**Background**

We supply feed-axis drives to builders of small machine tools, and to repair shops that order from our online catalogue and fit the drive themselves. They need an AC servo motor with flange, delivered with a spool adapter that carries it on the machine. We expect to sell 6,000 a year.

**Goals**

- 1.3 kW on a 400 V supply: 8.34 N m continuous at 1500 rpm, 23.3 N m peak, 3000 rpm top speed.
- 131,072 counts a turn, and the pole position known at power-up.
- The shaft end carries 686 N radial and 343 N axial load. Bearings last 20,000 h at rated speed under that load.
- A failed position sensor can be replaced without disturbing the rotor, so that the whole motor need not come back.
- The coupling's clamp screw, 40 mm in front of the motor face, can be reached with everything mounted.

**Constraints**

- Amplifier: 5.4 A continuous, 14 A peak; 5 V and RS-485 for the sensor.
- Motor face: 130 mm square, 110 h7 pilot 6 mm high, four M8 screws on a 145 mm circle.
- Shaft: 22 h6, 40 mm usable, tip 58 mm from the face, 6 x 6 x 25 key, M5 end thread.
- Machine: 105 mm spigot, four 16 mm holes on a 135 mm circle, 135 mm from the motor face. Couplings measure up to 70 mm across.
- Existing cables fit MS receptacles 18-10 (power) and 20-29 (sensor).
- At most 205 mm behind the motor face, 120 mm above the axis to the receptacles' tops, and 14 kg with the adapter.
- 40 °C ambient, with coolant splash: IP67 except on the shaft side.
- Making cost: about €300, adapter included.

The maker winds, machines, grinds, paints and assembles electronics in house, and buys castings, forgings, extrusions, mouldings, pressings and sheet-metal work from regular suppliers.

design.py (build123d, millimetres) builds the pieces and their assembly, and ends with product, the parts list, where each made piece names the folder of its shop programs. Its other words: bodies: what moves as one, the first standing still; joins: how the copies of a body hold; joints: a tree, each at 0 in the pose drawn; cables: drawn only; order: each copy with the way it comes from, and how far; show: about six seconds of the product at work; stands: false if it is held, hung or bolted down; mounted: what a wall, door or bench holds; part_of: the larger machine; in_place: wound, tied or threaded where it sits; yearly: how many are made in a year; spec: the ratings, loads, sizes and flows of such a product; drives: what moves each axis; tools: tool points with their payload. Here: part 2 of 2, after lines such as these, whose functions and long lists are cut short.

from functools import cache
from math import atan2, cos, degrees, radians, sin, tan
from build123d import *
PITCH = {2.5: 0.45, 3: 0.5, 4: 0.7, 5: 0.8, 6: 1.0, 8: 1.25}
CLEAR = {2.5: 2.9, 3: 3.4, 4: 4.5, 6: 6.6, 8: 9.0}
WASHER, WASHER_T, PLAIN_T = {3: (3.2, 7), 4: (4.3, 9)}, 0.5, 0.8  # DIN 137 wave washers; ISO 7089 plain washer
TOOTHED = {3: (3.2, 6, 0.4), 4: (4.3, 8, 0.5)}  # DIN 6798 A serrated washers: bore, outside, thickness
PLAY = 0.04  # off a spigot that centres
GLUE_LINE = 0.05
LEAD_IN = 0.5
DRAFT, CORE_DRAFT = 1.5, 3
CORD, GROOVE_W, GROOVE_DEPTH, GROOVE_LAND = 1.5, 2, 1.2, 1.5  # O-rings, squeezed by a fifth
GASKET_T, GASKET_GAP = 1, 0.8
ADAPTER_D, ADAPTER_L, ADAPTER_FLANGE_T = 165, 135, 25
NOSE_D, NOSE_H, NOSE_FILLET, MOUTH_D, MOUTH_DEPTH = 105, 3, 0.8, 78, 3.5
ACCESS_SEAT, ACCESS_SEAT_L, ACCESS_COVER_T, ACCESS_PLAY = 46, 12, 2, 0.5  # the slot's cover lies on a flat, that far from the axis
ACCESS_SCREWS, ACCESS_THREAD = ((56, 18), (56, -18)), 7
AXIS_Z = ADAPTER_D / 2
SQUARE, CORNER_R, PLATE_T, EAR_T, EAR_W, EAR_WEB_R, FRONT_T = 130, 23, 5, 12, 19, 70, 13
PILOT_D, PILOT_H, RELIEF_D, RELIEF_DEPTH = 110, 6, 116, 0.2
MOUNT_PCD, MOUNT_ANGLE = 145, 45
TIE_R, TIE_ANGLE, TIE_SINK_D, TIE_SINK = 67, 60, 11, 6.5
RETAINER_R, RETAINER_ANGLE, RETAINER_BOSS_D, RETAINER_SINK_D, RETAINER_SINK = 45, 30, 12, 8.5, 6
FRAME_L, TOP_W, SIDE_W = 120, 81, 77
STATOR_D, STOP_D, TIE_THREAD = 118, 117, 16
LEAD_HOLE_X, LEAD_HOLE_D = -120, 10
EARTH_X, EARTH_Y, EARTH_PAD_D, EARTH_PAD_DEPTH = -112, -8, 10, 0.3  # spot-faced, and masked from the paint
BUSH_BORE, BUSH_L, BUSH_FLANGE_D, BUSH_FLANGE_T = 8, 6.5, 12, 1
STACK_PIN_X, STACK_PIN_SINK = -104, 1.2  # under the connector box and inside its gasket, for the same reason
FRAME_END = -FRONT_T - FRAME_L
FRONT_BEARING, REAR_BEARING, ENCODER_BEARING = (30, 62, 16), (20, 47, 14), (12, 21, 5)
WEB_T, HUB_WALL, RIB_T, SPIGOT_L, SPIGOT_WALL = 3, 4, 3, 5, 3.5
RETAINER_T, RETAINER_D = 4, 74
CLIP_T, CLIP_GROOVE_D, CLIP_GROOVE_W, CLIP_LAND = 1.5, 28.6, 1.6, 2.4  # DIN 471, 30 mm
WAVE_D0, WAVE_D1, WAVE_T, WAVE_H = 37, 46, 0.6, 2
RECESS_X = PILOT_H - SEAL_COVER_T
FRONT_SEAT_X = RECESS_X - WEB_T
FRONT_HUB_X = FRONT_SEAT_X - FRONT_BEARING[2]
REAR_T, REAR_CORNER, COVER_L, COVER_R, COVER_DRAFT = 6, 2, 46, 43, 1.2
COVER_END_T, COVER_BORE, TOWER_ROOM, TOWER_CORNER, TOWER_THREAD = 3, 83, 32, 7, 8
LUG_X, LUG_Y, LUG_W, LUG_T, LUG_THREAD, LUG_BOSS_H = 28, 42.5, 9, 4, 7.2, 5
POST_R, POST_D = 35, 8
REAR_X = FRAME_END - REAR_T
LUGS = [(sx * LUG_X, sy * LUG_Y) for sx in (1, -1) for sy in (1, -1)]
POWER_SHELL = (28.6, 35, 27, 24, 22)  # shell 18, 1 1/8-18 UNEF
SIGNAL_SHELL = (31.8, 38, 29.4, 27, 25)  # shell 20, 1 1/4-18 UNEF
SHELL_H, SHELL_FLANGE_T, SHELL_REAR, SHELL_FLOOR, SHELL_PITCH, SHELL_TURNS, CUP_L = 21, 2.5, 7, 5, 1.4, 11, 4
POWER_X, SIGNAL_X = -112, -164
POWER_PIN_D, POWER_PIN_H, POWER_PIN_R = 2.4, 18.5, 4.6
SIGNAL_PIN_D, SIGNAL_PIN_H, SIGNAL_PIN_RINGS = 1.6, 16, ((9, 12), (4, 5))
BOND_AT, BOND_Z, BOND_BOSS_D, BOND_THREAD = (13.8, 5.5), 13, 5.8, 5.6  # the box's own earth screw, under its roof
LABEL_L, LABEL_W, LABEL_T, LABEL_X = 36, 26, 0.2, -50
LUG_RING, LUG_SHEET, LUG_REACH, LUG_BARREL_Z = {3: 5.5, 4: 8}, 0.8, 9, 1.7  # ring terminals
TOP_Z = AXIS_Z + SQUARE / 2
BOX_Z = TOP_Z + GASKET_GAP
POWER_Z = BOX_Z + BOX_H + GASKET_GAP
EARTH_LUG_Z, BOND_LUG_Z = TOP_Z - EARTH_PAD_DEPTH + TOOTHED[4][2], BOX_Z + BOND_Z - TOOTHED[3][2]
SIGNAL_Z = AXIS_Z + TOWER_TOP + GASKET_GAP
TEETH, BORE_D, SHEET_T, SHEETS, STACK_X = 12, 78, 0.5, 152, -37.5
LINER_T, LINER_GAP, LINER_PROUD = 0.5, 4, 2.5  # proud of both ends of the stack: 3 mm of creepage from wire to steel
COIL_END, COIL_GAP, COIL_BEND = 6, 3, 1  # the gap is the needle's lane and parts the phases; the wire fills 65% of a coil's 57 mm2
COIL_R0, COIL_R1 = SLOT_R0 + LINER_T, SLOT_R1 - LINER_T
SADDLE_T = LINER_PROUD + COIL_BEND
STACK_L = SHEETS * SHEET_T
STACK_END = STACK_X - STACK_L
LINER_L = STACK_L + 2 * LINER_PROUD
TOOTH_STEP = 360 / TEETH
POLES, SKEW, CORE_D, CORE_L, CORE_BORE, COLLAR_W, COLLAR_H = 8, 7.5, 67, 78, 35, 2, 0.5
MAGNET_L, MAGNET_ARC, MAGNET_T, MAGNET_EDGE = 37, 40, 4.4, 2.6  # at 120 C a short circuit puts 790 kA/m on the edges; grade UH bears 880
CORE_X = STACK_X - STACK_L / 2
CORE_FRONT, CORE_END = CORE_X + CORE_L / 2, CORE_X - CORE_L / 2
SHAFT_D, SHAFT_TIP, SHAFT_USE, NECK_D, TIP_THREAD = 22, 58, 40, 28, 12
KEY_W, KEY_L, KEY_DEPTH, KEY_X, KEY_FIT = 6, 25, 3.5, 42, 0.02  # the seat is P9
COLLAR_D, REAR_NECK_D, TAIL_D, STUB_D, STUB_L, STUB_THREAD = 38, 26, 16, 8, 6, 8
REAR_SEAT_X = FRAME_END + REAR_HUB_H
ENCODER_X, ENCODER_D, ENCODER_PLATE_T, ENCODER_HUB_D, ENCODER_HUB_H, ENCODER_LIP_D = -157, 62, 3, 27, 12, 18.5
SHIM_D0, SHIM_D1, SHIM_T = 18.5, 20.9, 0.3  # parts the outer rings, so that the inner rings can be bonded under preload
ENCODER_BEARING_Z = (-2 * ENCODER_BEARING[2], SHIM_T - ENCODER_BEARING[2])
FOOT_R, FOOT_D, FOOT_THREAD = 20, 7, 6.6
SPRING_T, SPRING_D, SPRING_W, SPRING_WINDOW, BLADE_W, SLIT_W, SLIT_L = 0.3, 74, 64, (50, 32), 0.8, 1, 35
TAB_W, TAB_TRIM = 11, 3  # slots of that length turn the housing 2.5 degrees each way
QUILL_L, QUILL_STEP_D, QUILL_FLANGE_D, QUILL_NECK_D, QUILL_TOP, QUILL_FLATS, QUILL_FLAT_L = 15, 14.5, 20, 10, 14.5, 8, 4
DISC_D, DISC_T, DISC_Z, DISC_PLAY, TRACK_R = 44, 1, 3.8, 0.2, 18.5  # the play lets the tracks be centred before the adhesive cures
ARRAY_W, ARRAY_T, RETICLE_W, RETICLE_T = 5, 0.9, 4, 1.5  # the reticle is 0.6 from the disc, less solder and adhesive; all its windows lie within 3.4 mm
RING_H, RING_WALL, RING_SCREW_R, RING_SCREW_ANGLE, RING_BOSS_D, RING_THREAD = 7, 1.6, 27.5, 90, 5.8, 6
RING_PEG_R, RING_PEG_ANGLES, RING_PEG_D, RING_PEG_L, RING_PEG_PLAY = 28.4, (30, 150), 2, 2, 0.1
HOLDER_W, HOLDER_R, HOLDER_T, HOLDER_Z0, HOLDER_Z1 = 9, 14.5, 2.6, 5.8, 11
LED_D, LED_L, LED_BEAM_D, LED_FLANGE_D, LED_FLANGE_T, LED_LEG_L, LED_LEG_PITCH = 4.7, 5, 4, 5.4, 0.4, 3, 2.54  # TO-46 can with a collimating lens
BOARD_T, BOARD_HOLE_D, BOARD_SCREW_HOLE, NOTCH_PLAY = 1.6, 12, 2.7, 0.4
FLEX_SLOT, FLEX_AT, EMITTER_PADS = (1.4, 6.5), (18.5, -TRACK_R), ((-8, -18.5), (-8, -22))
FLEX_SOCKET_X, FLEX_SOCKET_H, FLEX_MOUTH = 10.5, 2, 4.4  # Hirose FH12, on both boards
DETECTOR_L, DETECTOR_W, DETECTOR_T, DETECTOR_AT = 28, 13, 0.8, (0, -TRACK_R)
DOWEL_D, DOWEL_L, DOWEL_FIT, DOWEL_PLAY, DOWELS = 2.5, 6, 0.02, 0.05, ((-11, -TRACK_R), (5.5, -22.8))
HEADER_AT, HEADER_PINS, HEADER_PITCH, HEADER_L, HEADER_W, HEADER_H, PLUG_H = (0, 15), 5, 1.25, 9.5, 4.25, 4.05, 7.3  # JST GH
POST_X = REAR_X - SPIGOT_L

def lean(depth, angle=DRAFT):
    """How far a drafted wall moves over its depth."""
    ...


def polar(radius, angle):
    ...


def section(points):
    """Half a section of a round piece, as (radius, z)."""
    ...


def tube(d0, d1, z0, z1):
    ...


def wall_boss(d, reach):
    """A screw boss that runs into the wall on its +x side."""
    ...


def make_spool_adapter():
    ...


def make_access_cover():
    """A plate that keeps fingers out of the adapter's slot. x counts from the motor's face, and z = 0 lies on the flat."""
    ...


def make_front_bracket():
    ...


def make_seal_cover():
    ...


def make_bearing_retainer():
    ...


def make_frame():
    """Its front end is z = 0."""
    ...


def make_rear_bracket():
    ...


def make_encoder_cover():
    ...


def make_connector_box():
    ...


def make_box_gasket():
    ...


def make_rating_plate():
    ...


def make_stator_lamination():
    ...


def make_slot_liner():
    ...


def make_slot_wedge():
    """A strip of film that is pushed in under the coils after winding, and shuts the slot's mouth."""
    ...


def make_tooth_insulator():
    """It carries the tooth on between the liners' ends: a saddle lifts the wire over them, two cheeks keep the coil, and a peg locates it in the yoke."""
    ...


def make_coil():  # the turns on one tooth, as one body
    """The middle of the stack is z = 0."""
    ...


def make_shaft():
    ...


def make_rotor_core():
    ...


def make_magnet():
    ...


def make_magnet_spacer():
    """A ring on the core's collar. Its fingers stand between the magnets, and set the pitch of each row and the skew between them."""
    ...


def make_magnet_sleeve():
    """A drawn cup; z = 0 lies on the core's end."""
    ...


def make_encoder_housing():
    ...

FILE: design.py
def make_encoder_mount():
    """A flat spring, stiff only against turning. The housing's feet hang on blades that give along x, the plate hangs on blades that give along y,
    and all give along the shaft, which grows with heat: 0.05 mm of run-out puts under 5 N on the encoder's bearings."""
    edge = SPRING_W / 2
    with BuildPart() as mount:
        with BuildSketch() as plate:
            Circle(SPRING_D / 2)
            Rectangle(SPRING_D + 1, SPRING_W, mode=Mode.INTERSECT)
            RectangleRounded(TAB_W, 2 * POST_R + POST_D, 3)
            Rectangle(*SPRING_WINDOW, mode=Mode.SUBTRACT)
            with PolarLocations(FOOT_R, 2):
                Rectangle(BLADE_W, SPRING_WINDOW[1])
                Circle(FOOT_D / 2)
            fillet([v for v in plate.vertices() if abs(v.Y) < edge + 0.1 and abs(v.Y) > 1], 1)
            with GridLocations(0, 2 * (edge - BLADE_W) - SLIT_W, 1, 2):
                SlotOverall(SLIT_L, SLIT_W, mode=Mode.SUBTRACT)
            with PolarLocations(FOOT_R, 2):
                Circle(CLEAR[3] / 2, mode=Mode.SUBTRACT)
            with GridLocations(0, 2 * POST_R, 1, 2):
                SlotCenterToCenter(TAB_TRIM, CLEAR[3], mode=Mode.SUBTRACT)
        extrude(amount=SPRING_T)
    return mount.part


def quill_profile():
    """The encoder shaft's outside, from the end that sits on the motor shaft."""
    journal, seat, neck = (ENCODER_BEARING[0] - PLAY) / 2, (ENCODER_BEARING[0] - DISC_PLAY) / 2, QUILL_NECK_D / 2  # bearings and disc are bonded on
    flange, shoulder = SHIM_T + 1, DISC_Z + DISC_T + 1
    return [(journal - LEAD_IN, -QUILL_L), (journal, LEAD_IN - QUILL_L), (journal, SHIM_T), (QUILL_STEP_D / 2, SHIM_T), (QUILL_STEP_D / 2, flange), (QUILL_FLANGE_D / 2, flange),
            (QUILL_FLANGE_D / 2, DISC_Z), (seat, DISC_Z), (seat, shoulder - LEAD_IN), (seat - LEAD_IN, shoulder), (neck, shoulder),
            (neck, QUILL_TOP - LEAD_IN), (neck - LEAD_IN, QUILL_TOP)]


def make_encoder_shaft():
    socket = STUB_L + LEAD_IN - QUILL_L
    with BuildPart() as quill:
        revolve(section([*quill_profile(), (CLEAR[4] / 2, QUILL_TOP), (CLEAR[4] / 2, socket), (STUB_D / 2, socket), (STUB_D / 2, 0.3 - QUILL_L), (STUB_D / 2 + 0.3, -QUILL_L)]))
        with BuildSketch(Plane.XY.offset(QUILL_TOP)), GridLocations(0, QUILL_FLATS + QUILL_NECK_D, 1, 2):  # flats for an 8 mm spanner, above the main board
            Rectangle(QUILL_NECK_D, QUILL_NECK_D)
        extrude(amount=-QUILL_FLAT_L, mode=Mode.SUBTRACT)
    return quill.part


def make_dust_ring():
    """Closes the room round the disc, carries the main board, and holds the emitter over the tracks; two pegs place it on the housing."""
    rim = ENCODER_D / 2
    with BuildPart() as ring:
        revolve(section([(rim - RING_WALL, 0), (rim, 0), (rim - lean(RING_H, 1), RING_H), (rim - RING_WALL - lean(RING_H, 1), RING_H)]))
        boss = loft([wall_boss(RING_BOSS_D - 2 * lean(RING_H, 1), 2.7), Pos(0, 0, RING_H) * wall_boss(RING_BOSS_D, 2.7)], ruled=True, mode=Mode.PRIVATE)
        with PolarLocations(RING_SCREW_R, 3, RING_SCREW_ANGLE):
            add(boss)
        rib = loft([wall_boss(RING_PEG_D + 0.6, 1.8), Pos(0, 0, RING_H) * wall_boss(RING_PEG_D + 0.6 + 2 * lean(RING_H, 1), 1.8)], ruled=True, mode=Mode.PRIVATE)
        with Locations(*[Location(polar(RING_PEG_R, angle), angle) for angle in RING_PEG_ANGLES]):
            add(rib)
            peg = (RING_PEG_D - RING_PEG_PLAY) / 2
            Cone(peg - lean(RING_PEG_L, CORE_DRAFT), peg, RING_PEG_L, align=(Align.CENTER, Align.CENTER, Align.MAX))
        with BuildSketch(Plane.XY.offset(HOLDER_Z0)):
            with Locations((0, -HOLDER_R - rim / 2)):
                RectangleRounded(HOLDER_W, rim, 1.5)
            Circle(rim - 0.3, mode=Mode.INTERSECT)
        extrude(amount=HOLDER_T, taper=1)
        with BuildSketch(Plane.XY.offset(HOLDER_Z0 + HOLDER_T)), Locations((0, -TRACK_R)):
            Circle(LED_D / 2 + 1.1)
        extrude(amount=HOLDER_Z1 - HOLDER_Z0 - HOLDER_T, taper=1)
        with PolarLocations(RING_SCREW_R, 3, RING_SCREW_ANGLE):
            Cone(CLEAR[2.5] / 2 + lean(RING_H, 0.7), CLEAR[2.5] / 2, RING_H, align=(Align.CENTER, Align.CENTER, Align.MIN), mode=Mode.SUBTRACT)
        with Locations((0, -TRACK_R)):
            Hole(LED_D / 2 + GLUE_LINE)
    return ring.part


def make_main_board():
    with BuildPart() as board:
        with BuildSketch():
            Circle(ENCODER_D / 2)
            Circle(BOARD_HOLE_D / 2, mode=Mode.SUBTRACT)
            with Locations((0, NOTCH_PLAY - HOLDER_R - ENCODER_D / 2)):
                RectangleRounded(HOLDER_W + 2 * NOTCH_PLAY, ENCODER_D, 1.5, mode=Mode.SUBTRACT)
            with Locations(FLEX_AT):
                SlotOverall(*FLEX_SLOT[::-1], rotation=90, mode=Mode.SUBTRACT)
            with PolarLocations(RING_SCREW_R, 3, RING_SCREW_ANGLE):
                Circle(BOARD_SCREW_HOLE / 2, mode=Mode.SUBTRACT)
        extrude(amount=BOARD_T)
    return board.part


def make_detector_board():
    with BuildPart() as board:
        with BuildSketch():
            RectangleRounded(DETECTOR_L, DETECTOR_W, 1)
            with Locations(*[(x - DETECTOR_AT[0], y - DETECTOR_AT[1]) for x, y in DOWELS]):
                Circle((DOWEL_D + DOWEL_PLAY) / 2, mode=Mode.SUBTRACT)
        extrude(amount=DETECTOR_T)
    return board.part


# ======== Bought parts

def make_cap_screw(size, length):
    head, key = {4: (7, 3), 5: (8.5, 4), 6: (10, 5), 8: (13, 6)}[size]
    tip = 0.6 * PITCH[size]
    with BuildPart() as screw:
        revolve(section([(0, -length), (size / 2 - tip, -length), (size / 2, tip - length), (size / 2, 0), (head / 2, 0), (head / 2, 0.9 * size),
                         (head / 2 - 0.1 * size, size), (0, size)]))
        with BuildSketch(Plane.XY.offset(size)):
            RegularPolygon(key / 2, 6, major_radius=False)
        extrude(amount=-0.55 * size, mode=Mode.SUBTRACT)
    return screw.part


def make_pan_screw(size, length):
    head, height = {2.5: (5, 2.1), 3: (5.6, 2.4), 4: (8, 3.1)}[size]
    with BuildPart() as screw:
        revolve(section([(0, -length), (size / 2, -length), (size / 2, 0), (head / 2, 0), (head / 2, height, 0.55 * height), (0, height)]))
        with BuildSketch(Plane.XY.offset(height)):
            Rectangle(size, size / 5)
            Rectangle(size / 5, size)
        extrude(amount=-0.55 * height, mode=Mode.SUBTRACT)
    return screw.part


def ball_track(bore, outside, width, play=0):  # the row of balls as one ring
    with BuildSketch(Plane.XZ) as track, Locations(((bore + outside) / 4, width / 2)):
        Circle(0.14 * (outside - bore) + play)
    return track.sketch


def make_inner_ring(bore, outside, width):
    with BuildPart() as ring:
        revolve(tube(bore, bore + 0.32 * (outside - bore), 0, width))
        revolve(ball_track(bore, outside, width, 0.03), mode=Mode.SUBTRACT)
    return ring.part


def make_outer_ring(bore, outside, width):
    """With its row of balls and its shields, which lie a little below the ring's faces."""
    shield, land, r = bore / 2 + 0.16 * (outside - bore) + 0.1, outside / 2 - 0.14 * (outside - bore), outside / 2
    with BuildPart() as ring:
        revolve(section([(shield, 0.3), (land, 0.3), (land, 0), (r, 0, 0.3), (r, width, 0.3), (land, width), (land, width - 0.3), (shield, width - 0.3)]))
        revolve(ball_track(bore, outside, width))
    return ring.part


def make_wave_washer():
    """Three waves, as fitted: the crests stand alternately on the bracket and on the bearing."""
    rise, cut = WAVE_H - WAVE_T, tube(WAVE_D0, WAVE_D1, 0, WAVE_T)
    with BuildPart() as washer:
        for n in range(6):
            low, high = (rise, 0) if n % 2 else (0, rise)
            revolve(Location((0, 0, low), 60 * n) * cut, revolution_arc=20)
            loft([Location((0, 0, low + (high - low) * share), 60 * n + 20 + 10 * k) * cut for k, share in enumerate((0, 0.2, 0.5, 0.8, 1))])
    return washer.part


def make_circlip():
    groove = CLIP_GROOVE_D / 2
    with BuildPart() as clip:
        with BuildSketch():
            with Locations((0, -0.9)):
                Circle(groove + 2.6)
            with Locations((0, groove + 1.5)):
                RectangleRounded(11, 6, 2)
            Circle(groove, mode=Mode.SUBTRACT)
            with Locations((0, groove + 2.2)):
                Rectangle(2.5, 8, mode=Mode.SUBTRACT)
                with GridLocations(6.6, 0, 2, 1):  # for the pliers
                    Circle(1, mode=Mode.SUBTRACT)
        extrude(amount=CLIP_T)
    return clip.part


def make_washer(bore, outside, thickness):  # waves and serrations are drawn flat
    with BuildPart() as washer:
        revolve(tube(bore, outside, 0, thickness))
    return washer.part


def make_dowel():
    with BuildPart() as dowel:
        Cylinder(DOWEL_D / 2, DOWEL_L, align=(Align.CENTER, Align.CENTER, Align.MIN))
        chamfer(dowel.edges().filter_by(GeomType.CIRCLE), DOWEL_D / 10)
    return dowel.part


def make_lead_bush():
    bore, body, flange = BUSH_BORE / 2, LEAD_HOLE_D / 2 - GLUE_LINE, BUSH_FLANGE_D / 2
    with BuildPart() as bush:
        revolve(section([(bore, -BUSH_L, 0.4), (body, -BUSH_L, 0.4), (body, 0), (flange, 0), (flange, BUSH_FLANGE_T), (bore, BUSH_FLANGE_T, 0.8)]))
    return bush.part


def make_o_ring(bore):
    with BuildPart() as ring:
        Torus((bore + CORD) / 2, CORD / 2)
    return ring.part


def make_key():
    with BuildPart() as key:
        with BuildSketch():
            SlotOverall(KEY_L, KEY_W)
        extrude(amount=KEY_W)
        chamfer(key.edges().group_by(Axis.Z)[0] + key.edges().group_by(Axis.Z)[-1], 0.3)
    return key.part


def flange_outline(shell):
    _, flange, spacing, _, barrel = shell
    with BuildSketch() as sketch:
        RectangleRounded(flange, flange, 3.5)
        Circle(barrel / 2 + 0.2, mode=Mode.SUBTRACT)
        with GridLocations(spacing, spacing, 2, 2):
            Circle(3.2 / 2, mode=Mode.SUBTRACT)
    return sketch.sketch


def make_receptacle(shell, pin_d, pins):
    """Shell and insert; z = 0 is the flange's underside."""
    thread, _, _, bore, barrel = shell
    root, first = thread / 2 - 0.7, SHELL_FLANGE_T + 0.8  # the coupling thread as rings
    crests = [point for n in range(SHELL_TURNS) for point in ((root, first + n * SHELL_PITCH), (thread / 2, first + (n + 0.4) * SHELL_PITCH),
                                                              (thread / 2, first + (n + 0.6) * SHELL_PITCH))]
    with BuildPart() as receptacle:
        extrude(flange_outline(shell), amount=SHELL_FLANGE_T)
        revolve(section([(0, -SHELL_REAR), (barrel / 2, -SHELL_REAR), (barrel / 2, 0), (root, 0), *crests, (root, first + SHELL_TURNS * SHELL_PITCH),
                         (root, SHELL_H, 0.6), (bore / 2, SHELL_H), (bore / 2, SHELL_FLOOR), (0, SHELL_FLOOR)]))
        with BuildSketch(Plane.XY.offset(SHELL_FLOOR)), Locations((0, bore / 2)):  # polarising key
            Rectangle(2.4, 2.2)
        extrude(amount=SHELL_H - SHELL_FLOOR - 1.5)
        with Locations(*pins):
            Hole(pin_d / 2)
    return receptacle.part


def make_contact(d, height):
    """A pin, held in the insert between its solder cup and a collar."""
    with BuildPart() as contact:
        revolve(section([(0, -SHELL_REAR - CUP_L), (d / 2 + 0.3, -SHELL_REAR - CUP_L), (d / 2 + 0.3, -SHELL_REAR), (d / 2, -SHELL_REAR), (d / 2, SHELL_FLOOR),
                         (d / 2 + 0.3, SHELL_FLOOR), (d / 2 + 0.3, SHELL_FLOOR + 1), (d / 2, SHELL_FLOOR + 1), (d / 2, height, 0.4 * d), (0, height)]))
    return contact.part


def make_flange_gasket(shell):
    with BuildPart() as gasket:
        extrude(flange_outline(shell), amount=GASKET_T)
    return gasket.part


def make_ring_terminal(size):
    with BuildPart() as lug:
        with BuildSketch():
            Circle(LUG_RING[size] / 2)
            with Locations((0, LUG_REACH / 2)):
                Rectangle(3.4, LUG_REACH)
            Circle(WASHER[size][0] / 2, mode=Mode.SUBTRACT)
        extrude(amount=LUG_SHEET)
        with BuildSketch(Plane((0, LUG_REACH, LUG_BARREL_Z), z_dir=(0, -1, 0))):
            Circle(1.6)
        extrude(amount=4)
    return lug.part


def make_code_disc():
    with BuildPart() as disc:
        revolve(tube(ENCODER_BEARING[0], DISC_D, 0, DISC_T))
    return disc.part


def make_photo_array():
    with BuildPart() as array:
        with BuildSketch():
            Rectangle(ARRAY_W, ARRAY_W)
        extrude(amount=ARRAY_T)
    return array.part


def make_reticle():
    with BuildPart() as reticle:
        with BuildSketch():
            Rectangle(RETICLE_W, RETICLE_W)
        extrude(amount=RETICLE_T)
    return reticle.part


def make_emitter():
    """z = 0 is the flange's seat; the lens looks along +z."""
    can = LED_L - 0.8
    with BuildPart() as led:
        revolve(section([(0, -LED_FLANGE_T), (LED_FLANGE_D / 2, -LED_FLANGE_T), (LED_FLANGE_D / 2, 0), (LED_D / 2, 0), (LED_D / 2, can, 0.2), (0, can)]))
        with BuildSketch(Plane.XZ):
            with BuildLine():
                rim = Polyline((0, LED_L), (0, can), (LED_BEAM_D / 2, can))
                TangentArc(rim @ 0, rim @ 1, tangent=(1, 0))
            make_face()
        revolve()
        with BuildSketch(Plane.XY.offset(-LED_FLANGE_T)), GridLocations(LED_LEG_PITCH, 0, 2, 1):
            Circle(0.25)
        extrude(amount=-LED_LEG_L)
    return led.part


def make_header():
    with BuildPart() as header:
        with BuildSketch():
            Rectangle(HEADER_L, HEADER_W)
        extrude(amount=HEADER_H)
        with BuildSketch(Plane.XY.offset(1)):
            Rectangle(HEADER_L - 1, HEADER_W - 1)
            with Locations((0, HEADER_W / 2)):  # keyway
                Rectangle(HEADER_L / 2, 2)
        extrude(amount=HEADER_H, mode=Mode.SUBTRACT)
    return header.part


def make_plug():
    with BuildPart() as plug:
        with BuildSketch(Plane.XY.offset(1)):
            Rectangle(HEADER_L - 1, HEADER_W - 1 + PLAY)  # tight in its header
            with Locations((0, HEADER_W / 2 - 0.5)):
                Rectangle(HEADER_L / 2, 1)
        extrude(amount=HEADER_H - 1)
        with BuildSketch(Plane.XY.offset(HEADER_H)):
            Rectangle(HEADER_L, HEADER_W)
        extrude(amount=PLUG_H - HEADER_H)
    return plug.part


# ======== Places

def ahead(x):
    """On the axis at x, with the piece's z toward the adapter."""
    return Plane((x, 0, AXIS_Z), x_dir=(0, 1, 0), z_dir=(1, 0, 0)).location


def astern(x):
    """On the axis at x, with the piece's z toward the encoder."""
    return Plane((x, 0, AXIS_Z), x_dir=(0, -1, 0), z_dir=(-1, 0, 0)).location


def encoder(z, x=0, y=0):
    return astern(ENCODER_X - z) * Pos(x, y)


def circle_of(radius, count, start=0):
    return [Pos(*polar(radius, start + n * 360 / count)) for n in range(count)]


def turns_of(count, start=0):
    return [Rot(0, 0, start + n * 360 / count) for n in range(count)]


def corners_of(shell):
    return [Pos(sx * shell[2] / 2, sy * shell[2] / 2) for sx in (1, -1) for sy in (1, -1)]


POWER_PINS = [polar(POWER_PIN_R, angle) for angle in (135, 180 + 45, -45, 45)]  # A, B, C, D
SIGNAL_PINS = [polar(radius, 90 - (n + 0.5) * 360 / count) for radius, count in SIGNAL_PIN_RINGS for n in range(count)]  # A to T
GROOVE_MID = GROOVE_LAND + GROOVE_W / 2
GASKET_SINK = (GASKET_T - GASKET_GAP) / 2

if __name__ == "__main__":
    lamination, liner, insulator, coil = make_stator_lamination(), make_slot_liner(), make_tooth_insulator(), make_coil()
    wedge, magnet, sleeve = make_slot_wedge(), make_magnet(), make_magnet_sleeve()
    power_pin, signal_pin = make_contact(POWER_PIN_D, POWER_PIN_H), make_contact(SIGNAL_PIN_D, SIGNAL_PIN_H)
    encoder_inner, encoder_outer = make_inner_ring(*ENCODER_BEARING), make_outer_ring(*ENCODER_BEARING)
    adapter_screw, tie_screw, retainer_screw, cover_screw = make_cap_screw(8, 35), make_cap_screw(6, 20), make_cap_screw(4, 25), make_cap_screw(4, 10)
    box_screw, flange_screw, mount_screw, board_screw = make_pan_screw(3, 30), make_pan_screw(3, 10), make_pan_screw(3, 6), make_pan_screw(2.5, 14)
    flange_washer, dowel = make_washer(*WASHER[3], WASHER_T), make_dowel()
    earth, bond = Pos(EARTH_X, EARTH_Y, EARTH_LUG_Z), Pos(POWER_X + BOND_AT[0], BOND_AT[1], BOND_LUG_Z) * Rot(180, 0, 0)
    power, signal = Pos(POWER_X, 0, POWER_Z), Pos(SIGNAL_X, 0, SIGNAL_Z)
    access, access_screw = Plane((0, -ACCESS_SEAT, AXIS_Z), x_dir=(1, 0, 0), z_dir=(0, -1, 0)).location, make_pan_screw(4, 8)
    assembly = Compound(children=[
        ahead(-FRONT_T) * make_frame(),  # Frame-1
        ahead(0) * make_front_bracket(),  # Front bracket-1
        ahead(RECESS_X) * make_seal_cover(),  # Seal cover-1
        ahead(FRONT_HUB_X - RETAINER_T) * make_bearing_retainer(),  # Bearing retainer-1
        ahead(FRAME_END) * make_rear_bracket(),  # Rear bracket-1
        astern(REAR_X) * make_encoder_cover(),  # Encoder cover-1
        ahead(0) * make_spool_adapter(),  # Spool adapter-1
        access * make_access_cover(),  # Access cover-1
        *[access * Pos(*at, ACCESS_COVER_T) * access_screw for at in ACCESS_SCREWS],  # Access screw
        *[astern(-EAR_T) * at * adapter_screw for at in circle_of(MOUNT_PCD / 2, 4, MOUNT_ANGLE)],  # Adapter screw
        *[ahead(-TIE_SINK) * at * tie_screw for at in circle_of(TIE_R, 4, TIE_ANGLE)],  # Bracket screw
        *[ahead(REAR_X) * at * Rot(180, 0, 0) * tie_screw for at in circle_of(TIE_R, 4, TIE_ANGLE)],  # Bracket screw
        *[ahead(PILOT_H - RETAINER_SINK) * at * retainer_screw for at in circle_of(RETAINER_R, 3, RETAINER_ANGLE)],  # Retainer screw
        *[astern(REAR_X - LUG_T) * Pos(*at) * cover_screw for at in LUGS],  # Cover screw
        ahead(-FRONT_T - GROOVE_MID) * make_o_ring(STATOR_D - 2 * CORD),  # Front O-ring-1
        ahead(FRAME_END + GROOVE_MID) * make_o_ring(STOP_D - 2 * CORD),  # Rear O-ring-1
        ahead(REAR_X - GROOVE_MID) * make_o_ring(COVER_BORE - 2 * CORD),  # Cover O-ring-1
        *[ahead(STACK_END + n * SHEET_T) * lamination for n in range(SHEETS)],  # Stator lamination
        *[ahead(STACK_END - LINER_PROUD) * turn * liner for turn in turns_of(TEETH, TOOTH_STEP / 2)],  # Slot liner
        *[end * turn * insulator for end in (ahead(STACK_X), astern(STACK_END)) for turn in turns_of(TEETH)],  # Tooth insulator
        *[ahead(CORE_X) * turn * coil for turn in turns_of(TEETH)],  # Coil
        *[ahead(CORE_X) * turn * Plane.YZ.offset(COIL_R0).location * wedge for turn in turns_of(TEETH, TOOTH_STEP / 2)],  # Slot wedge
        ahead(0) * make_shaft(),  # Shaft-1
        Pos(KEY_X, 0, AXIS_Z + SHAFT_D / 2 - KEY_DEPTH) * make_key(),  # Key-1
        ahead(CORE_X) * make_rotor_core(),  # Rotor core-1
        ahead(CORE_X) * make_magnet_spacer(),  # Magnet spacer-1
        *[ahead(CORE_X + COLLAR_W / 2) * turn * magnet for turn in turns_of(POLES)],  # Magnet
        *[ahead(CORE_X - COLLAR_W / 2 - MAGNET_L) * turn * magnet for turn in turns_of(POLES, SKEW)],  # Magnet
        *[end * sleeve for end in (astern(CORE_FRONT), ahead(CORE_END))],  # Magnet sleeve
        ahead(FRONT_HUB_X) * make_inner_ring(*FRONT_BEARING),  # Front bearing inner-1
        ahead(FRONT_HUB_X) * make_outer_ring(*FRONT_BEARING),  # Front bearing outer-1
        ahead(FRONT_SEAT_X) * make_circlip(),  # Circlip-1
        astern(REAR_SEAT_X) * make_inner_ring(*REAR_BEARING),  # Rear bearing inner-1
        astern(REAR_SEAT_X) * make_outer_ring(*REAR_BEARING),  # Rear bearing outer-1
        ahead(REAR_X + WEB_T) * make_wave_washer(),  # Wave washer-1
        encoder(0) * make_encoder_housing(),  # Encoder housing-1
        astern(POST_X) * make_encoder_mount(),  # Encoder mount-1
        *[ahead(POST_X) * at * mount_screw for at in circle_of(FOOT_R, 2)],  # Mount screw
        *[astern(POST_X - SPRING_T) * at * mount_screw for at in circle_of(POST_R, 2, 90)],  # Mount screw
        *[encoder(z) * encoder_inner for z in ENCODER_BEARING_Z],  # Encoder bearing inner
        *[encoder(z) * encoder_outer for z in ENCODER_BEARING_Z],  # Encoder bearing outer
        encoder(-ENCODER_BEARING[2]) * make_washer(SHIM_D0, SHIM_D1, SHIM_T),  # Encoder shim-1
        encoder(0) * make_encoder_shaft(),  # Encoder shaft-1
        encoder(QUILL_TOP) * make_cap_screw(4, 30),  # Centre screw-1
        encoder(DISC_Z) * make_code_disc(),  # Code disc-1
        encoder(0, *DETECTOR_AT) * make_detector_board(),  # Detector board-1
        *[encoder(-ENCODER_PLATE_T, *at) * dowel for at in DOWELS],  # Detector dowel
        encoder(DETECTOR_T, 0, -TRACK_R) * make_photo_array(),  # Photodiode array-1
        encoder(DETECTOR_T + ARRAY_T, 0, -TRACK_R) * make_reticle(),  # Reticle-1
        encoder(0) * make_dust_ring(),  # Dust ring-1
        encoder(HOLDER_Z1, 0, -TRACK_R) * Rot(180, 0, 0) * make_emitter(),  # Emitter-1
        encoder(RING_H) * make_main_board(),  # Main board-1
        *[encoder(RING_H + BOARD_T) * at * board_screw for at in circle_of(RING_SCREW_R, 3, RING_SCREW_ANGLE)],  # Board screw
        encoder(RING_H + BOARD_T, *HEADER_AT) * make_header(),  # Header-1
        encoder(RING_H + BOARD_T, *HEADER_AT) * make_plug(),  # Harness plug-1
        Pos(LEAD_HOLE_X, 0, TOP_Z) * make_lead_bush(),  # Lead bush-1
        Pos(STACK_PIN_X, 0, TOP_Z - STACK_PIN_SINK - DOWEL_L) * dowel,  # Stack pin-1
        Pos(POWER_X, 0, TOP_Z - GASKET_SINK) * make_box_gasket(),  # Box gasket-1
        Pos(POWER_X, 0, BOX_Z) * make_connector_box(),  # Connector box-1
        power * Pos(0, 0, GASKET_SINK - GASKET_T) * make_flange_gasket(POWER_SHELL),  # Power gasket-1
        power * make_receptacle(POWER_SHELL, POWER_PIN_D, POWER_PINS),  # Power receptacle-1
        *[power * Pos(*at) * power_pin for at in POWER_PINS],  # Power pin
        *[power * Pos(0, 0, SHELL_FLANGE_T) * at * flange_washer for at in corners_of(POWER_SHELL)],  # Flange washer
        *[power * Pos(0, 0, SHELL_FLANGE_T + WASHER_T) * at * box_screw for at in corners_of(POWER_SHELL)],  # Box screw
        earth * Pos(0, 0, -TOOTHED[4][2]) * make_washer(*TOOTHED[4]),  # Earth serrated washer-1
        earth * Rot(0, 0, -90) * make_ring_terminal(4),  # Earth lug-1
        earth * Pos(0, 0, LUG_SHEET) * make_washer(*WASHER[4], PLAIN_T),  # Earth plain washer-1
        earth * Pos(0, 0, LUG_SHEET + PLAIN_T) * make_washer(*WASHER[4], WASHER_T),  # Earth washer-1
        earth * Pos(0, 0, LUG_SHEET + PLAIN_T + WASHER_T) * make_pan_screw(4, 8),  # Earth screw-1
        bond * Pos(0, 0, -TOOTHED[3][2]) * make_washer(*TOOTHED[3]),  # Box serrated washer-1
        bond * make_ring_terminal(3),  # Box earth lug-1
        bond * Pos(0, 0, LUG_SHEET) * mount_screw,  # Box earth screw-1
        signal * Pos(0, 0, GASKET_SINK - GASKET_T) * make_flange_gasket(SIGNAL_SHELL),  # Encoder gasket-1
        signal * make_receptacle(SIGNAL_SHELL, SIGNAL_PIN_D, SIGNAL_PINS),  # Encoder receptacle-1
        *[signal * Pos(*at) * signal_pin for at in SIGNAL_PINS],  # Encoder pin
        *[signal * Pos(0, 0, SHELL_FLANGE_T) * at * flange_washer for at in corners_of(SIGNAL_SHELL)],  # Flange washer
        *[signal * Pos(0, 0, SHELL_FLANGE_T + WASHER_T) * at * flange_screw for at in corners_of(SIGNAL_SHELL)],  # Receptacle screw
        Pos(LABEL_X, 0, TOP_Z) * make_rating_plate(),  # Rating plate-1
    ])


# ======== Wiring

UP, DOWN, FORE, AFT = [0, 0, 1], [0, 0, -1], [1, 0, 0], [-1, 0, 0]
LEAD_D, LINK_D, SIGNAL_D = 1.5, 1.5, 1  # AWG 20 in ETFE, 600 V; coil wire in glass sleeving; AWG 26
COIL_BACK = STACK_END - SADDLE_T - COIL_END

LINK_X = COIL_BACK - 3.2
CUP_Z = POWER_Z - SHELL_REAR - CUP_L
PHASES = [(120, 45), (60, 47), (90, 49)]  # first tooth, radius of its links
STAR_R = 43.5


def wire(d, finish, *points):
    return {"d": d, "finish": finish, "through": [["stator", [round(v, 2) for v in at], [round(v, 3) for v in way]] for at, way in points]}


def round_the_axis(x, radius, angle, way=1):
    """A point behind the coils, and the direction in which a wire runs round the axis there."""
    y, z = polar(radius, angle)
    return [x, y, AXIS_Z + z], [0, *polar(way, angle + 90)]


def coil_link(start, end, radius):
    lifted = [round_the_axis(LINK_X, radius, angle) for angle in range(start + 20, end - 10, 25)]
    return wire(LINK_D, "#efe9d6 plastic", round_the_axis(COIL_BACK - LINK_D / 2, radius, start + 3), *lifted, round_the_axis(COIL_BACK - LINK_D / 2, radius, end - 3))


def power_lead(pin, colour, way, end):
    """From a solder cup, by points counted from the middle of the box's foot, to the end's place and direction."""
    points = [Vector(POWER_X + x, y, TOP_Z + z) for x, y, z in [(*POWER_PINS[pin], CUP_Z - TOP_Z), *way]] + [Vector(*end[0])]
    chords = [(b - a).normalized() for a, b in zip(points, points[1:])]
    headings = [DOWN, *[(a + b).normalized() for a, b in zip(chords, chords[1:])], end[1]]
    return wire(LEAD_D, f"{colour} plastic", *zip(points, headings))


def power_leads():
    """Each takes a slack turn in the box, so that the receptacle lifts clear for soldering; the phases go on through the bush."""
    back = COIL_BACK - LEAD_D / 2
    return [
        power_lead(0, "red", [(0, 4, 5.5), (8.5, 3, 5), (12.5, -3.5, 8.5), (5, -12, 12), (-4.5, -6, 13.5), (-9.5, -1, 10.5), (-10, 1.5, 3),
                              (-11, 1, -7.5), (-12.5, 1, -13.5)], ([back, 0, AXIS_Z + 45], DOWN)),
        power_lead(1, "white", [(0, -3, 4), (10.5, -3, 3), (14, 1.5, 6), (11, 8, 9.5), (-3.5, 13.5, 18), (-9.5, 5, 6.5), (-8, 1.5, -2.5),
                                (-12, -3, -8.5), (-13.5, -10.5, -13.5), (-13, -14.5, -16)], round_the_axis(back, 48, 123)),
        power_lead(2, "blue", [(4.5, 1.5, 3), (3.5, 13.5, 4), (-3, 14, 14), (-8, 4.5, 11.5), (-5.5, 1, -3), (-15.5, 10, -12.5), (-17.5, 13, -17.5)],
                   round_the_axis(back, 44.5, 57, -1)),
        power_lead(3, "green", [(5.5, 6.5, 4.5), (11.5, 6.5, 2), (16, 2, 2.5), (15.5, -5, 2.5)], ([EARTH_X + LUG_REACH, EARTH_Y, EARTH_LUG_Z + LUG_BARREL_Z], AFT)),
        power_lead(3, "green", [(-2.5, 8, 2), (-14, 4.5, 2.5), (-16, -4, 4), (-11.5, -8.5, 9.5), (-2.5, -11, 15), (11.5, -8.5, 12.5)],
                   ([POWER_X + BOND_AT[0], BOND_AT[1] - LUG_REACH, BOND_LUG_Z - LUG_BARREL_Z], [0, 1, 0])),
    ]


def on_encoder(x, y, z):
    return [ENCODER_X - z, -x, AXIS_Z + y]


def harness_wire(way, pin, colour):
    """It leads away from the turning shaft. Its slack lies under the tower, and lets the cover come off before the plug is pulled."""
    x, y, top = HEADER_AT[0] + (way - (HEADER_PINS - 1) / 2) * HEADER_PITCH, HEADER_AT[1], RING_H + BOARD_T + PLUG_H
    bend, sweep, over = 4, 7, ENCODER_D / 2 + 3
    level, front = top + bend, (way - HEADER_PINS) * SIGNAL_D  # they turn up one behind the other
    return wire(SIGNAL_D, f"{colour} plastic", (on_encoder(x, y, top), AFT), (on_encoder(x, y + bend, level), UP), (on_encoder(x, over - sweep, level), UP),
                (on_encoder(x, over, level - sweep), FORE), (on_encoder(x, over, front + bend), FORE), (on_encoder(x, over + bend, front), UP),
                ([SIGNAL_X + SIGNAL_PINS[pin][0], SIGNAL_PINS[pin][1], SIGNAL_Z - SHELL_REAR - CUP_L], UP))


def emitter_lead(leg, pad, colour):
    top = HOLDER_Z1 + LED_FLANGE_T + LED_LEG_L
    return wire(0.6, f"{colour} plastic", (on_encoder(leg, -TRACK_R, top), AFT), (on_encoder(*pad, top), FORE), (on_encoder(*pad, RING_H + BOARD_T), FORE))


def detector_flex():
    """Ten ways at 0.5 mm, 105 C; its contacts lie on opposite faces, for the U-turn."""
    (x, y), mouth = FLEX_AT, FLEX_SOCKET_X + FLEX_MOUTH
    low, high, bend = DETECTOR_T + FLEX_SOCKET_H / 2, RING_H + BOARD_T + FLEX_SOCKET_H / 2, 2
    return wire(0.3, "white plastic", (on_encoder(mouth - 1, y, low), [0, -1, 0]), (on_encoder(x - bend, y, low), [0, -1, 0]), (on_encoder(x, y, low + bend), AFT),
                (on_encoder(x, y, high - bend / 2), AFT), (on_encoder(x - bend, y, high + 0.3), [0, 1, 0]), (on_encoder(mouth - 1, y, high), [0, 1, 0]))


# ======== The product

def copies(name, count, first=1):
    return [f"{name}-{n}" for n in range(first, first + count)]


def put(names, way, travel):
    return {"put": [names] if isinstance(names, str) else names, "from": way, "travel": travel}


def made(material, finish):
    return {"material": material, "finish": finish}


def bought(name, finish, material=None, grams=None):
    return {"bought": name, "finish": finish, **({"material": material} if material else {}), **({"grams": grams} if grams else {})}


BLACK, OLIVE, DIE_CAST = "#121314 paint", "#33372a paint", "aluminium A380"
POWER_UNIT = "receptacle MS3102A18-10P, 4 pins, 500 V 23 A"
SIGNAL_UNIT = "receptacle MS3102A20-29P, 17 pins"
FRONT_UNIT = "deep-groove ball bearing 6206-ZZ, 30 x 62 x 16"
REAR_UNIT = "deep-groove ball bearing 6204-ZZ, 20 x 47 x 14"
ARRAY_UNIT = "encoder photodiode array, QFN-32 5 x 5, with amplifiers (400 kHz) and its reticle fitted: sine, cosine, index, U, V, W; 3.3 V, 125 C"
ENCODER_UNIT = "deep-groove ball bearing 6801-ZZ, 12 x 21 x 5"
MADE = {
    "Frame": made("aluminium 6063-T6", BLACK),
    "Front bracket": made(DIE_CAST, BLACK),
    "Seal cover": made(DIE_CAST, "aluminium"),
    "Bearing retainer": made("structural steel S355", "zinc steel"),
    "Rear bracket": made(DIE_CAST, BLACK),
    "Encoder cover": made(DIE_CAST, BLACK),
    "Spool adapter": made("aluminium A356", BLACK),
    "Access cover": made("stainless steel 304", "stainless steel"),
    "Connector box": made(DIE_CAST, BLACK),
    "Box gasket": made("rubber NBR", "black rubber"),
    "Rating plate": made("PET", "white plastic"),
    "Stator lamination": made("electrical steel M400-50A", "steel"),
    "Slot liner": made("PET aramid-faced", "#efe9d6 plastic"),
    "Slot wedge": made("PET aramid-faced", "#efe9d6 plastic"),
    "Tooth insulator": made("PPS-GF40 V0", "black plastic"),
    "Shaft": made("steel C45", "steel"),
    "Rotor core": made("steel C45", "steel"),
    "Magnet spacer": made("PBT-GF30", "black plastic"),
    "Magnet sleeve": made("stainless steel 304", "stainless steel"),
    "Encoder housing": made(DIE_CAST, "aluminium"),
    "Encoder mount": {**made("stainless spring steel 301", "stainless steel"), "flexible": True},
    "Encoder shaft": made("stainless steel 303", "stainless steel"),
    "Dust ring": made("PBT-GF30", "black plastic"),
    "Main board": made("FR4", "green"),
    "Detector board": made("FR4", "green"),
}
BOUGHT = {
    "Adapter screw": bought("ISO4762 M8x35", "blackened steel"),
    "Bracket screw": bought("ISO4762 M6x20", "blackened steel"),
    "Retainer screw": bought("ISO4762 M4x25", "blackened steel"),
    "Cover screw": bought("ISO4762 M4x10", "blackened steel"),
    "Centre screw": bought("ISO4762 M4x30", "blackened steel"),
    "Box screw": bought("ISO7045 M3x30", "zinc steel"),
    "Receptacle screw": bought("ISO7045 M3x10", "zinc steel"),
    "Mount screw": bought("ISO7045 M3x6", "zinc steel"),
    "Board screw": bought("ISO7045 M2.5x14", "zinc steel"),
    "Earth screw": bought("ISO7045 M4x8", "zinc steel"),
    "Access screw": bought("ISO7045 M4x8", "zinc steel"),
    "Box earth screw": bought("ISO7045 M3x6", "zinc steel"),
    "Flange washer": bought("DIN137 M3", "zinc steel"),
    "Earth washer": bought("DIN137 M4", "zinc steel"),
    "Earth plain washer": bought("ISO7089 M4", "zinc steel"),
    "Earth serrated washer": bought("serrated lock washer DIN 6798 A 4.3", "zinc steel", "spring steel", 0.14),
    "Box serrated washer": bought("serrated lock washer DIN 6798 A 3.2", "zinc steel", "spring steel", 0.06),
    "Detector dowel": bought("ISO2338 2.5x6", "steel"),
    "Stack pin": bought("ISO2338 2.5x6", "steel"),
    "Circlip": {**bought("circlip DIN 471 30 x 1.5", "blackened steel", "spring steel", 3.3), "flexible": True},
    "Lead bush": bought("flanged insulating bush 8 x 10 x 6.5", "white plastic", "PA6", 0.3),
    "Earth lug": bought("ring terminal M4 for 1 mm2, tinned", "tin", "copper", 0.6),
    "Box earth lug": bought("ring terminal M3 for 1 mm2, tinned", "tin", "copper", 0.5),
    "Front O-ring": bought("ORING 115x1.5", "black rubber", "rubber NBR"),
    "Rear O-ring": bought("ORING 114x1.5", "black rubber", "rubber NBR"),
    "Cover O-ring": bought("ORING 80x1.5", "black rubber", "rubber NBR"),
    "Power gasket": bought("flange gasket for MIL-DTL-5015 shell 18", "black rubber", "rubber NBR"),
    "Encoder gasket": bought("flange gasket for MIL-DTL-5015 shell 20", "black rubber", "rubber NBR"),
    # The wire is bought, wound on the tooth and varnished; each coil is drawn as one body
    "Coil": bought("enamelled copper wire 0.9 mm, grade 2, class F, 48 turns", "copper", "copper", 56),
    "Magnet": bought("arc magnet NdFeB N42UH, 37 x 24.7 x 4.4, nickel plated", "nickel", "NdFeB", 26),
    "Key": bought("parallel key DIN 6885 A 6 x 6 x 25", "steel", "steel C45", 6.7),
    # Balls, cage and shields are drawn with each outer ring
    "Front bearing inner": bought(FRONT_UNIT, "steel", "bearing steel 100Cr6", 60),
    "Front bearing outer": bought(FRONT_UNIT, "steel", "bearing steel 100Cr6", 140),
    "Rear bearing inner": bought(REAR_UNIT, "steel", "bearing steel 100Cr6", 32),
    "Rear bearing outer": bought(REAR_UNIT, "steel", "bearing steel 100Cr6", 74),
    "Encoder bearing inner": bought(ENCODER_UNIT, "steel", "bearing steel 100Cr6", 2),
    "Encoder bearing outer": bought(ENCODER_UNIT, "steel", "bearing steel 100Cr6", 4),
    "Encoder shim": bought("outer-ring shim 18.5 x 20.9 x 0.3 for a 21 mm bearing", "stainless steel", "stainless spring steel 301", 0.18),
    "Wave washer": {**bought("wave spring washer 37 x 46 x 0.6 for a 47 mm bearing, free height 3.4, 130 N at 2", "blackened steel", "spring steel", 2.8), "flexible": True},
    "Code disc": bought("glass code disc 44 x 12 x 1, 512 lines, with index and U, V, W tracks for 8 poles", "clear", "glass", 3.5),
    "Photodiode array": bought(ARRAY_UNIT, "clear", "glass", 0.06),
    "Reticle": bought(ARRAY_UNIT, "clear", "glass", 0.06),
    "Emitter": bought("infrared encoder LED 850 nm, TO-46 with collimating lens, 4 mm beam, 50 mA, 125 C", "nickel", "steel DC01", 0.3),
    "Header": bought("header JST BM05B-GHS, 5 pins, 105 C", "white plastic", "PA6", 0.2),
    "Harness plug": bought("plug JST GHR-05V-S, keyed, 105 C", "white plastic", "PA6", 0.1),
    # The pins stand in an insulating insert, which is drawn in one with its metal shell
    "Power receptacle": bought(POWER_UNIT, OLIVE, "aluminium A380", 26),
    "Power pin": bought(POWER_UNIT, "silver", "brass C360", 1.2),
    "Encoder receptacle": bought(SIGNAL_UNIT, OLIVE, "aluminium A380", 30),
    "Encoder pin": bought(SIGNAL_UNIT, "silver", "brass C360", 0.5),
}
LAMINATIONS, LINERS, INSULATORS = copies("Stator lamination", SHEETS), copies("Slot liner", TEETH), copies("Tooth insulator", 2 * TEETH)
COILS, WEDGES, MAGNETS = copies("Coil", TEETH), copies("Slot wedge", TEETH), copies("Magnet", 2 * POLES)

product = {
    "name": "AC servo motor 1.3 kW, 400 V, with spool adapter",
    "yearly": 6000,
    "pieces": {**{name: {"folder": name.lower().replace(" ", "_"), **piece} for name, piece in MADE.items()}, **BOUGHT},
    "bodies": {
        "stator": ["Frame-1"],
        "rotor": ["Shaft-1", "Key-1", "Rotor core-1", "Magnet spacer-1", *MAGNETS, *copies("Magnet sleeve", 2), "Front bearing inner-1", "Circlip-1", "Rear bearing inner-1",
                  "Encoder shaft-1", "Centre screw-1", "Code disc-1", *copies("Encoder bearing inner", 2)],
    },
    "joins": [
        *[[a, b, "weld"] for a, b in zip(LAMINATIONS, LAMINATIONS[1:])],  # laser seams in the notches
        *[[sheet, "Frame-1", "press"] for sheet in LAMINATIONS],  # the frame is shrunk on
        ["Lead bush-1", "Frame-1", "glue"], ["Stack pin-1", "Frame-1", "press"],
        # Insulators, liners, coils and wedges are pegged, wound, pushed in and then bonded throughout by the impregnating varnish
        *[[name, LAMINATIONS[-1], "glue"] for name in INSULATORS[:TEETH]],
        *[[name, LAMINATIONS[0], "glue"] for name in INSULATORS[TEETH:]],
        *[[coil, liner, "glue"] for coil, liner in zip(COILS, LINERS)],
        *[[coil, saddle, "glue"] for coil, saddle in zip(COILS, INSULATORS)],
        *[[wedge, liner, "glue"] for wedge, liner in zip(WEDGES, LINERS)],
        ["Rotor core-1", "Shaft-1", "press"], ["Key-1", "Shaft-1", "press"],
        *[[name, "Rotor core-1", "glue"] for name in MAGNETS + copies("Magnet sleeve", 2)],
        *[["Magnet spacer-1", MAGNETS[row * POLES], "glue"] for row in (0, 1)],
        ["Front bearing inner-1", "Shaft-1", "press"], ["Rear bearing inner-1", "Shaft-1", "press"],
        *[[name, "Encoder shaft-1", "glue"] for name in copies("Encoder bearing inner", 2)],  # retaining compound
        *[[name, "Encoder housing-1", "glue"] for name in copies("Encoder bearing outer", 2)],  # retaining compound
        ["Code disc-1", "Encoder shaft-1", "glue"], ["Detector board-1", "Encoder housing-1", "glue"], ["Emitter-1", "Dust ring-1", "glue"],
        *[[name, "Encoder housing-1", "press"] for name in copies("Detector dowel", 2)], ["Photodiode array-1", "Detector board-1", "solder"],
        ["Centre screw-1", "Shaft-1", "glue"],  # thread locker, which every screw without a lock washer has too
        ["Harness plug-1", "Header-1", "press"],  # held by the plug's latch, and pulled by hand
        ["Header-1", "Main board-1", "solder"], ["Rating plate-1", "Frame-1", "glue"],
    ],
    "joints": [{"name": "shaft", "type": "hinge", "on": "stator", "moves": "rotor", "at": [0, 0, AXIS_Z], "axis": FORE}],
    # 192 turns and 1.1 ohm a phase. With the magnets at 100 C, saturation and skew it links 0.207 Wb at 5.4 A and 0.202 Wb at 14 A: 9.5 and 24.0 N m,
    # less 0.3 N m of iron and bearing loss. Cold it links 0.223 Wb, 343 V between lines at 3000 rpm.
    "drives": [{"joint": "shaft", "by": ["Coil-1", "Magnet-1"], "rated": 8.34, "peak": 23.3, "speed": 18000, "brake": False}],
    "tools": [{"on": "Shaft-1", "at": [SHAFT_TIP, 0, AXIS_Z], "payload_kg": 70}],
    # Rails, all from the servo amplifier in its cabinet, which has the fuses and the overload trip, and whose stop circuit opens the contactor and shorts the phases:
    #   three-phase 400 V, 5.4 A rated, 14 A peak: power pins A, B, C > phase leads > four coils in series each > star point
    #   earth: pin D > lug on the frame's bare pad, and pin D > lug in the connector box; the receptacle's screws bond its shell to the frame
    #   5 V, 0.15 A at most: encoder pins H and G > harness > main board > 3.3 V regulator, emitter leads, flat cable to the detector board
    #   sine and cosine pairs, index, and the pole signals U, V and W
    #   RS-485 position data: main board > harness > encoder pins C and D; pin J > frame ground
    "cables": [
        *power_leads(),
        *[coil_link(tooth + 90 * n, tooth + 90 * (n + 1), radius) for tooth, radius in PHASES for n in range(3)],
        *[coil_link(tooth, tooth + 30, STAR_R) for tooth in (330, 360)],
        *[harness_wire(way, pin, colour) for way, (pin, colour) in enumerate(((2, "blue"), (3, "white"), (6, "black"), (7, "red"), (8, "green")))],
        emitter_lead(-LED_LEG_PITCH / 2, EMITTER_PADS[0], "red"), emitter_lead(LED_LEG_PITCH / 2, EMITTER_PADS[1], "black"),
        detector_flex(),
    ],
    "order": [
        put("Frame-1", UP, 10), put("Stack pin-1", UP, 10),
        {"group": "wound stator", "steps": [
            *[put(sheet, FORE, 1) for sheet in LAMINATIONS],
            put(LINERS, FORE, STACK_L + 10), put(INSULATORS[:TEETH], FORE, 10), put(INSULATORS[TEETH:], AFT, 10),
            {"put": COILS, "in_place": "wound"}, put(WEDGES, FORE, LINER_L + 10)]},
        put("@wound stator", FORE, FRAME_L),  # varnished, on to its stop in the frame at 160 C, with the phase leads on top
        put("Lead bush-1", UP, 10),
        {"group": "rear end", "steps": [put("Rear bracket-1", AFT, 10), put("Rear O-ring-1", FORE, 20), put("Cover O-ring-1", AFT, 10), put("Wave washer-1", FORE, 25)]},
        put("@rear end", AFT, 25), put(copies("Bracket screw", 4, 5), AFT, 25),
        {"group": "rotor", "steps": [
            put("Shaft-1", FORE, 10), put("Rotor core-1", AFT, 120), put("Magnet spacer-1", AFT, 90), put(MAGNETS[:POLES], FORE, 45), put(MAGNETS[POLES:], AFT, 45),
            put("Magnet sleeve-1", FORE, 120), put("Magnet sleeve-2", AFT, 60),  # then balanced to G2.5, by drilling the core's ends
            put("Bearing retainer-1", FORE, 90),
            put(["Front bearing inner-1", "Front bearing outer-1"], FORE, 85), put("Circlip-1", FORE, 70),
            put(["Rear bearing inner-1", "Rear bearing outer-1"], AFT, 35),
            {"group": "front end", "steps": [put("Front bracket-1", FORE, 10), put("Front O-ring-1", AFT, 15)]},
            put("@front end", FORE, 85), put("Seal cover-1", FORE, 65), put(copies("Retainer screw", 3), FORE, 35)]},
        put("@rotor", FORE, 150), put(copies("Bracket screw", 4), FORE, 30),
        *[put(f"Earth {name}-1", UP, 10) for name in ("serrated washer", "lug", "plain washer", "washer")], put("Earth screw-1", UP, 15),
        {"group": "box", "steps": [put("Connector box-1", UP, 10), *[put(f"Box {name}-1", DOWN, 22) for name in ("serrated washer", "earth lug", "earth screw")]]},
        put("Box gasket-1", UP, 10), put("@box", UP, 15), put("Power gasket-1", UP, 10),
        put(["Power receptacle-1", *copies("Power pin", len(POWER_PINS))], UP, 20), put(copies("Flange washer", 4), UP, 20), put(copies("Box screw", 4), UP, 50),
        {"group": "encoder", "steps": [
            put("Encoder housing-1", AFT, 10), put(copies("Detector dowel", 2), AFT, 10), put("Encoder mount-1", FORE, 10), put(copies("Mount screw", 2), FORE, 10),
            put(["Encoder bearing inner-1", "Encoder bearing outer-1"], AFT, 15), put("Encoder shim-1", AFT, 10),
            put(["Encoder bearing inner-2", "Encoder bearing outer-2"], AFT, 10),  # the outer rings cure pressed against the lip
            {"group": "detector", "steps": [put("Detector board-1", AFT, 10), put(["Photodiode array-1", "Reticle-1"], AFT, 10)]},
            put("@detector", AFT, 10),
            put("Encoder shaft-1", AFT, 20),  # it cures with a 15 N weight on the front inner ring, which preloads the pair back to back
            put("Code disc-1", AFT, 20),  # turned on its bearings under a camera, centred within 0.005, and cured
            {"group": "lamp", "steps": [put("Dust ring-1", AFT, 10), put("Emitter-1", AFT, 10)]},
            put("@lamp", AFT, 20),
            {"group": "board", "steps": [put("Main board-1", AFT, 10), put("Header-1", AFT, 10)]},
            put("@board", AFT, 15), put(copies("Board screw", 3), AFT, 20)]},
        put("@encoder", AFT, 20),
        # Direct current holds the rotor on a pole. A spanner turns the encoder's shaft to the edge of U, and holds it while the centre screw is tightened;
        # the housing is then trimmed in the mount's slots.
        put("Centre screw-1", AFT, 40), put(copies("Mount screw", 2, 3), AFT, 35),
        {"group": "cover", "steps": [  # the harness is soldered to its receptacle first, and its plug fed down the tower
            put("Encoder cover-1", AFT, 10), put("Encoder gasket-1", UP, 10), put(["Encoder receptacle-1", *copies("Encoder pin", len(SIGNAL_PINS))], UP, 20),
            put(copies("Flange washer", 4, 5), UP, 20), put(copies("Receptacle screw", 4), UP, 30)]},
        put("Harness plug-1", AFT, 10), put("@cover", AFT, 50), put(copies("Cover screw", 4), AFT, 55),
        put("Rating plate-1", UP, 10), put("Key-1", UP, 10), put("Spool adapter-1", FORE, 65), put(copies("Adapter screw", 4), AFT, 40),
        put("Access cover-1", [0, -1, 0], 45), put(copies("Access screw", 2), [0, -1, 0], 20),
    ],
    "show": [
        {"move": {"shaft": 720}, "seconds": 2.5}, {"move": {"shaft": 0}, "seconds": 1.5},
        {"move": {"shaft": 180}, "seconds": 1}, {"move": {"shaft": 360}, "seconds": 1},
    ],
    "stands": False,
    "mounted": ["Spool adapter-1"],
    "part_of": "machine tool feed axis",
    "spec": {
        "grams": 12500,
        "size": [ADAPTER_L + NOSE_H + COVER_L - REAR_X, ADAPTER_D, AXIS_Z + 109],
        "volts": 400, "watts": 1300,
        "mates": [["Front bracket-1", "PCD 145"], ["Spool adapter-1", "PCD 135"]],
        "loads": [{"on": "Shaft-1", "newtons": 686, "way": DOWN, "at": [SHAFT_TIP, 0, AXIS_Z]}, {"on": "Shaft-1", "newtons": 343, "way": AFT, "at": [SHAFT_TIP, 0, AXIS_Z]},
                  {"joint": "shaft", "newton_metres": 23.3}],
    },
}
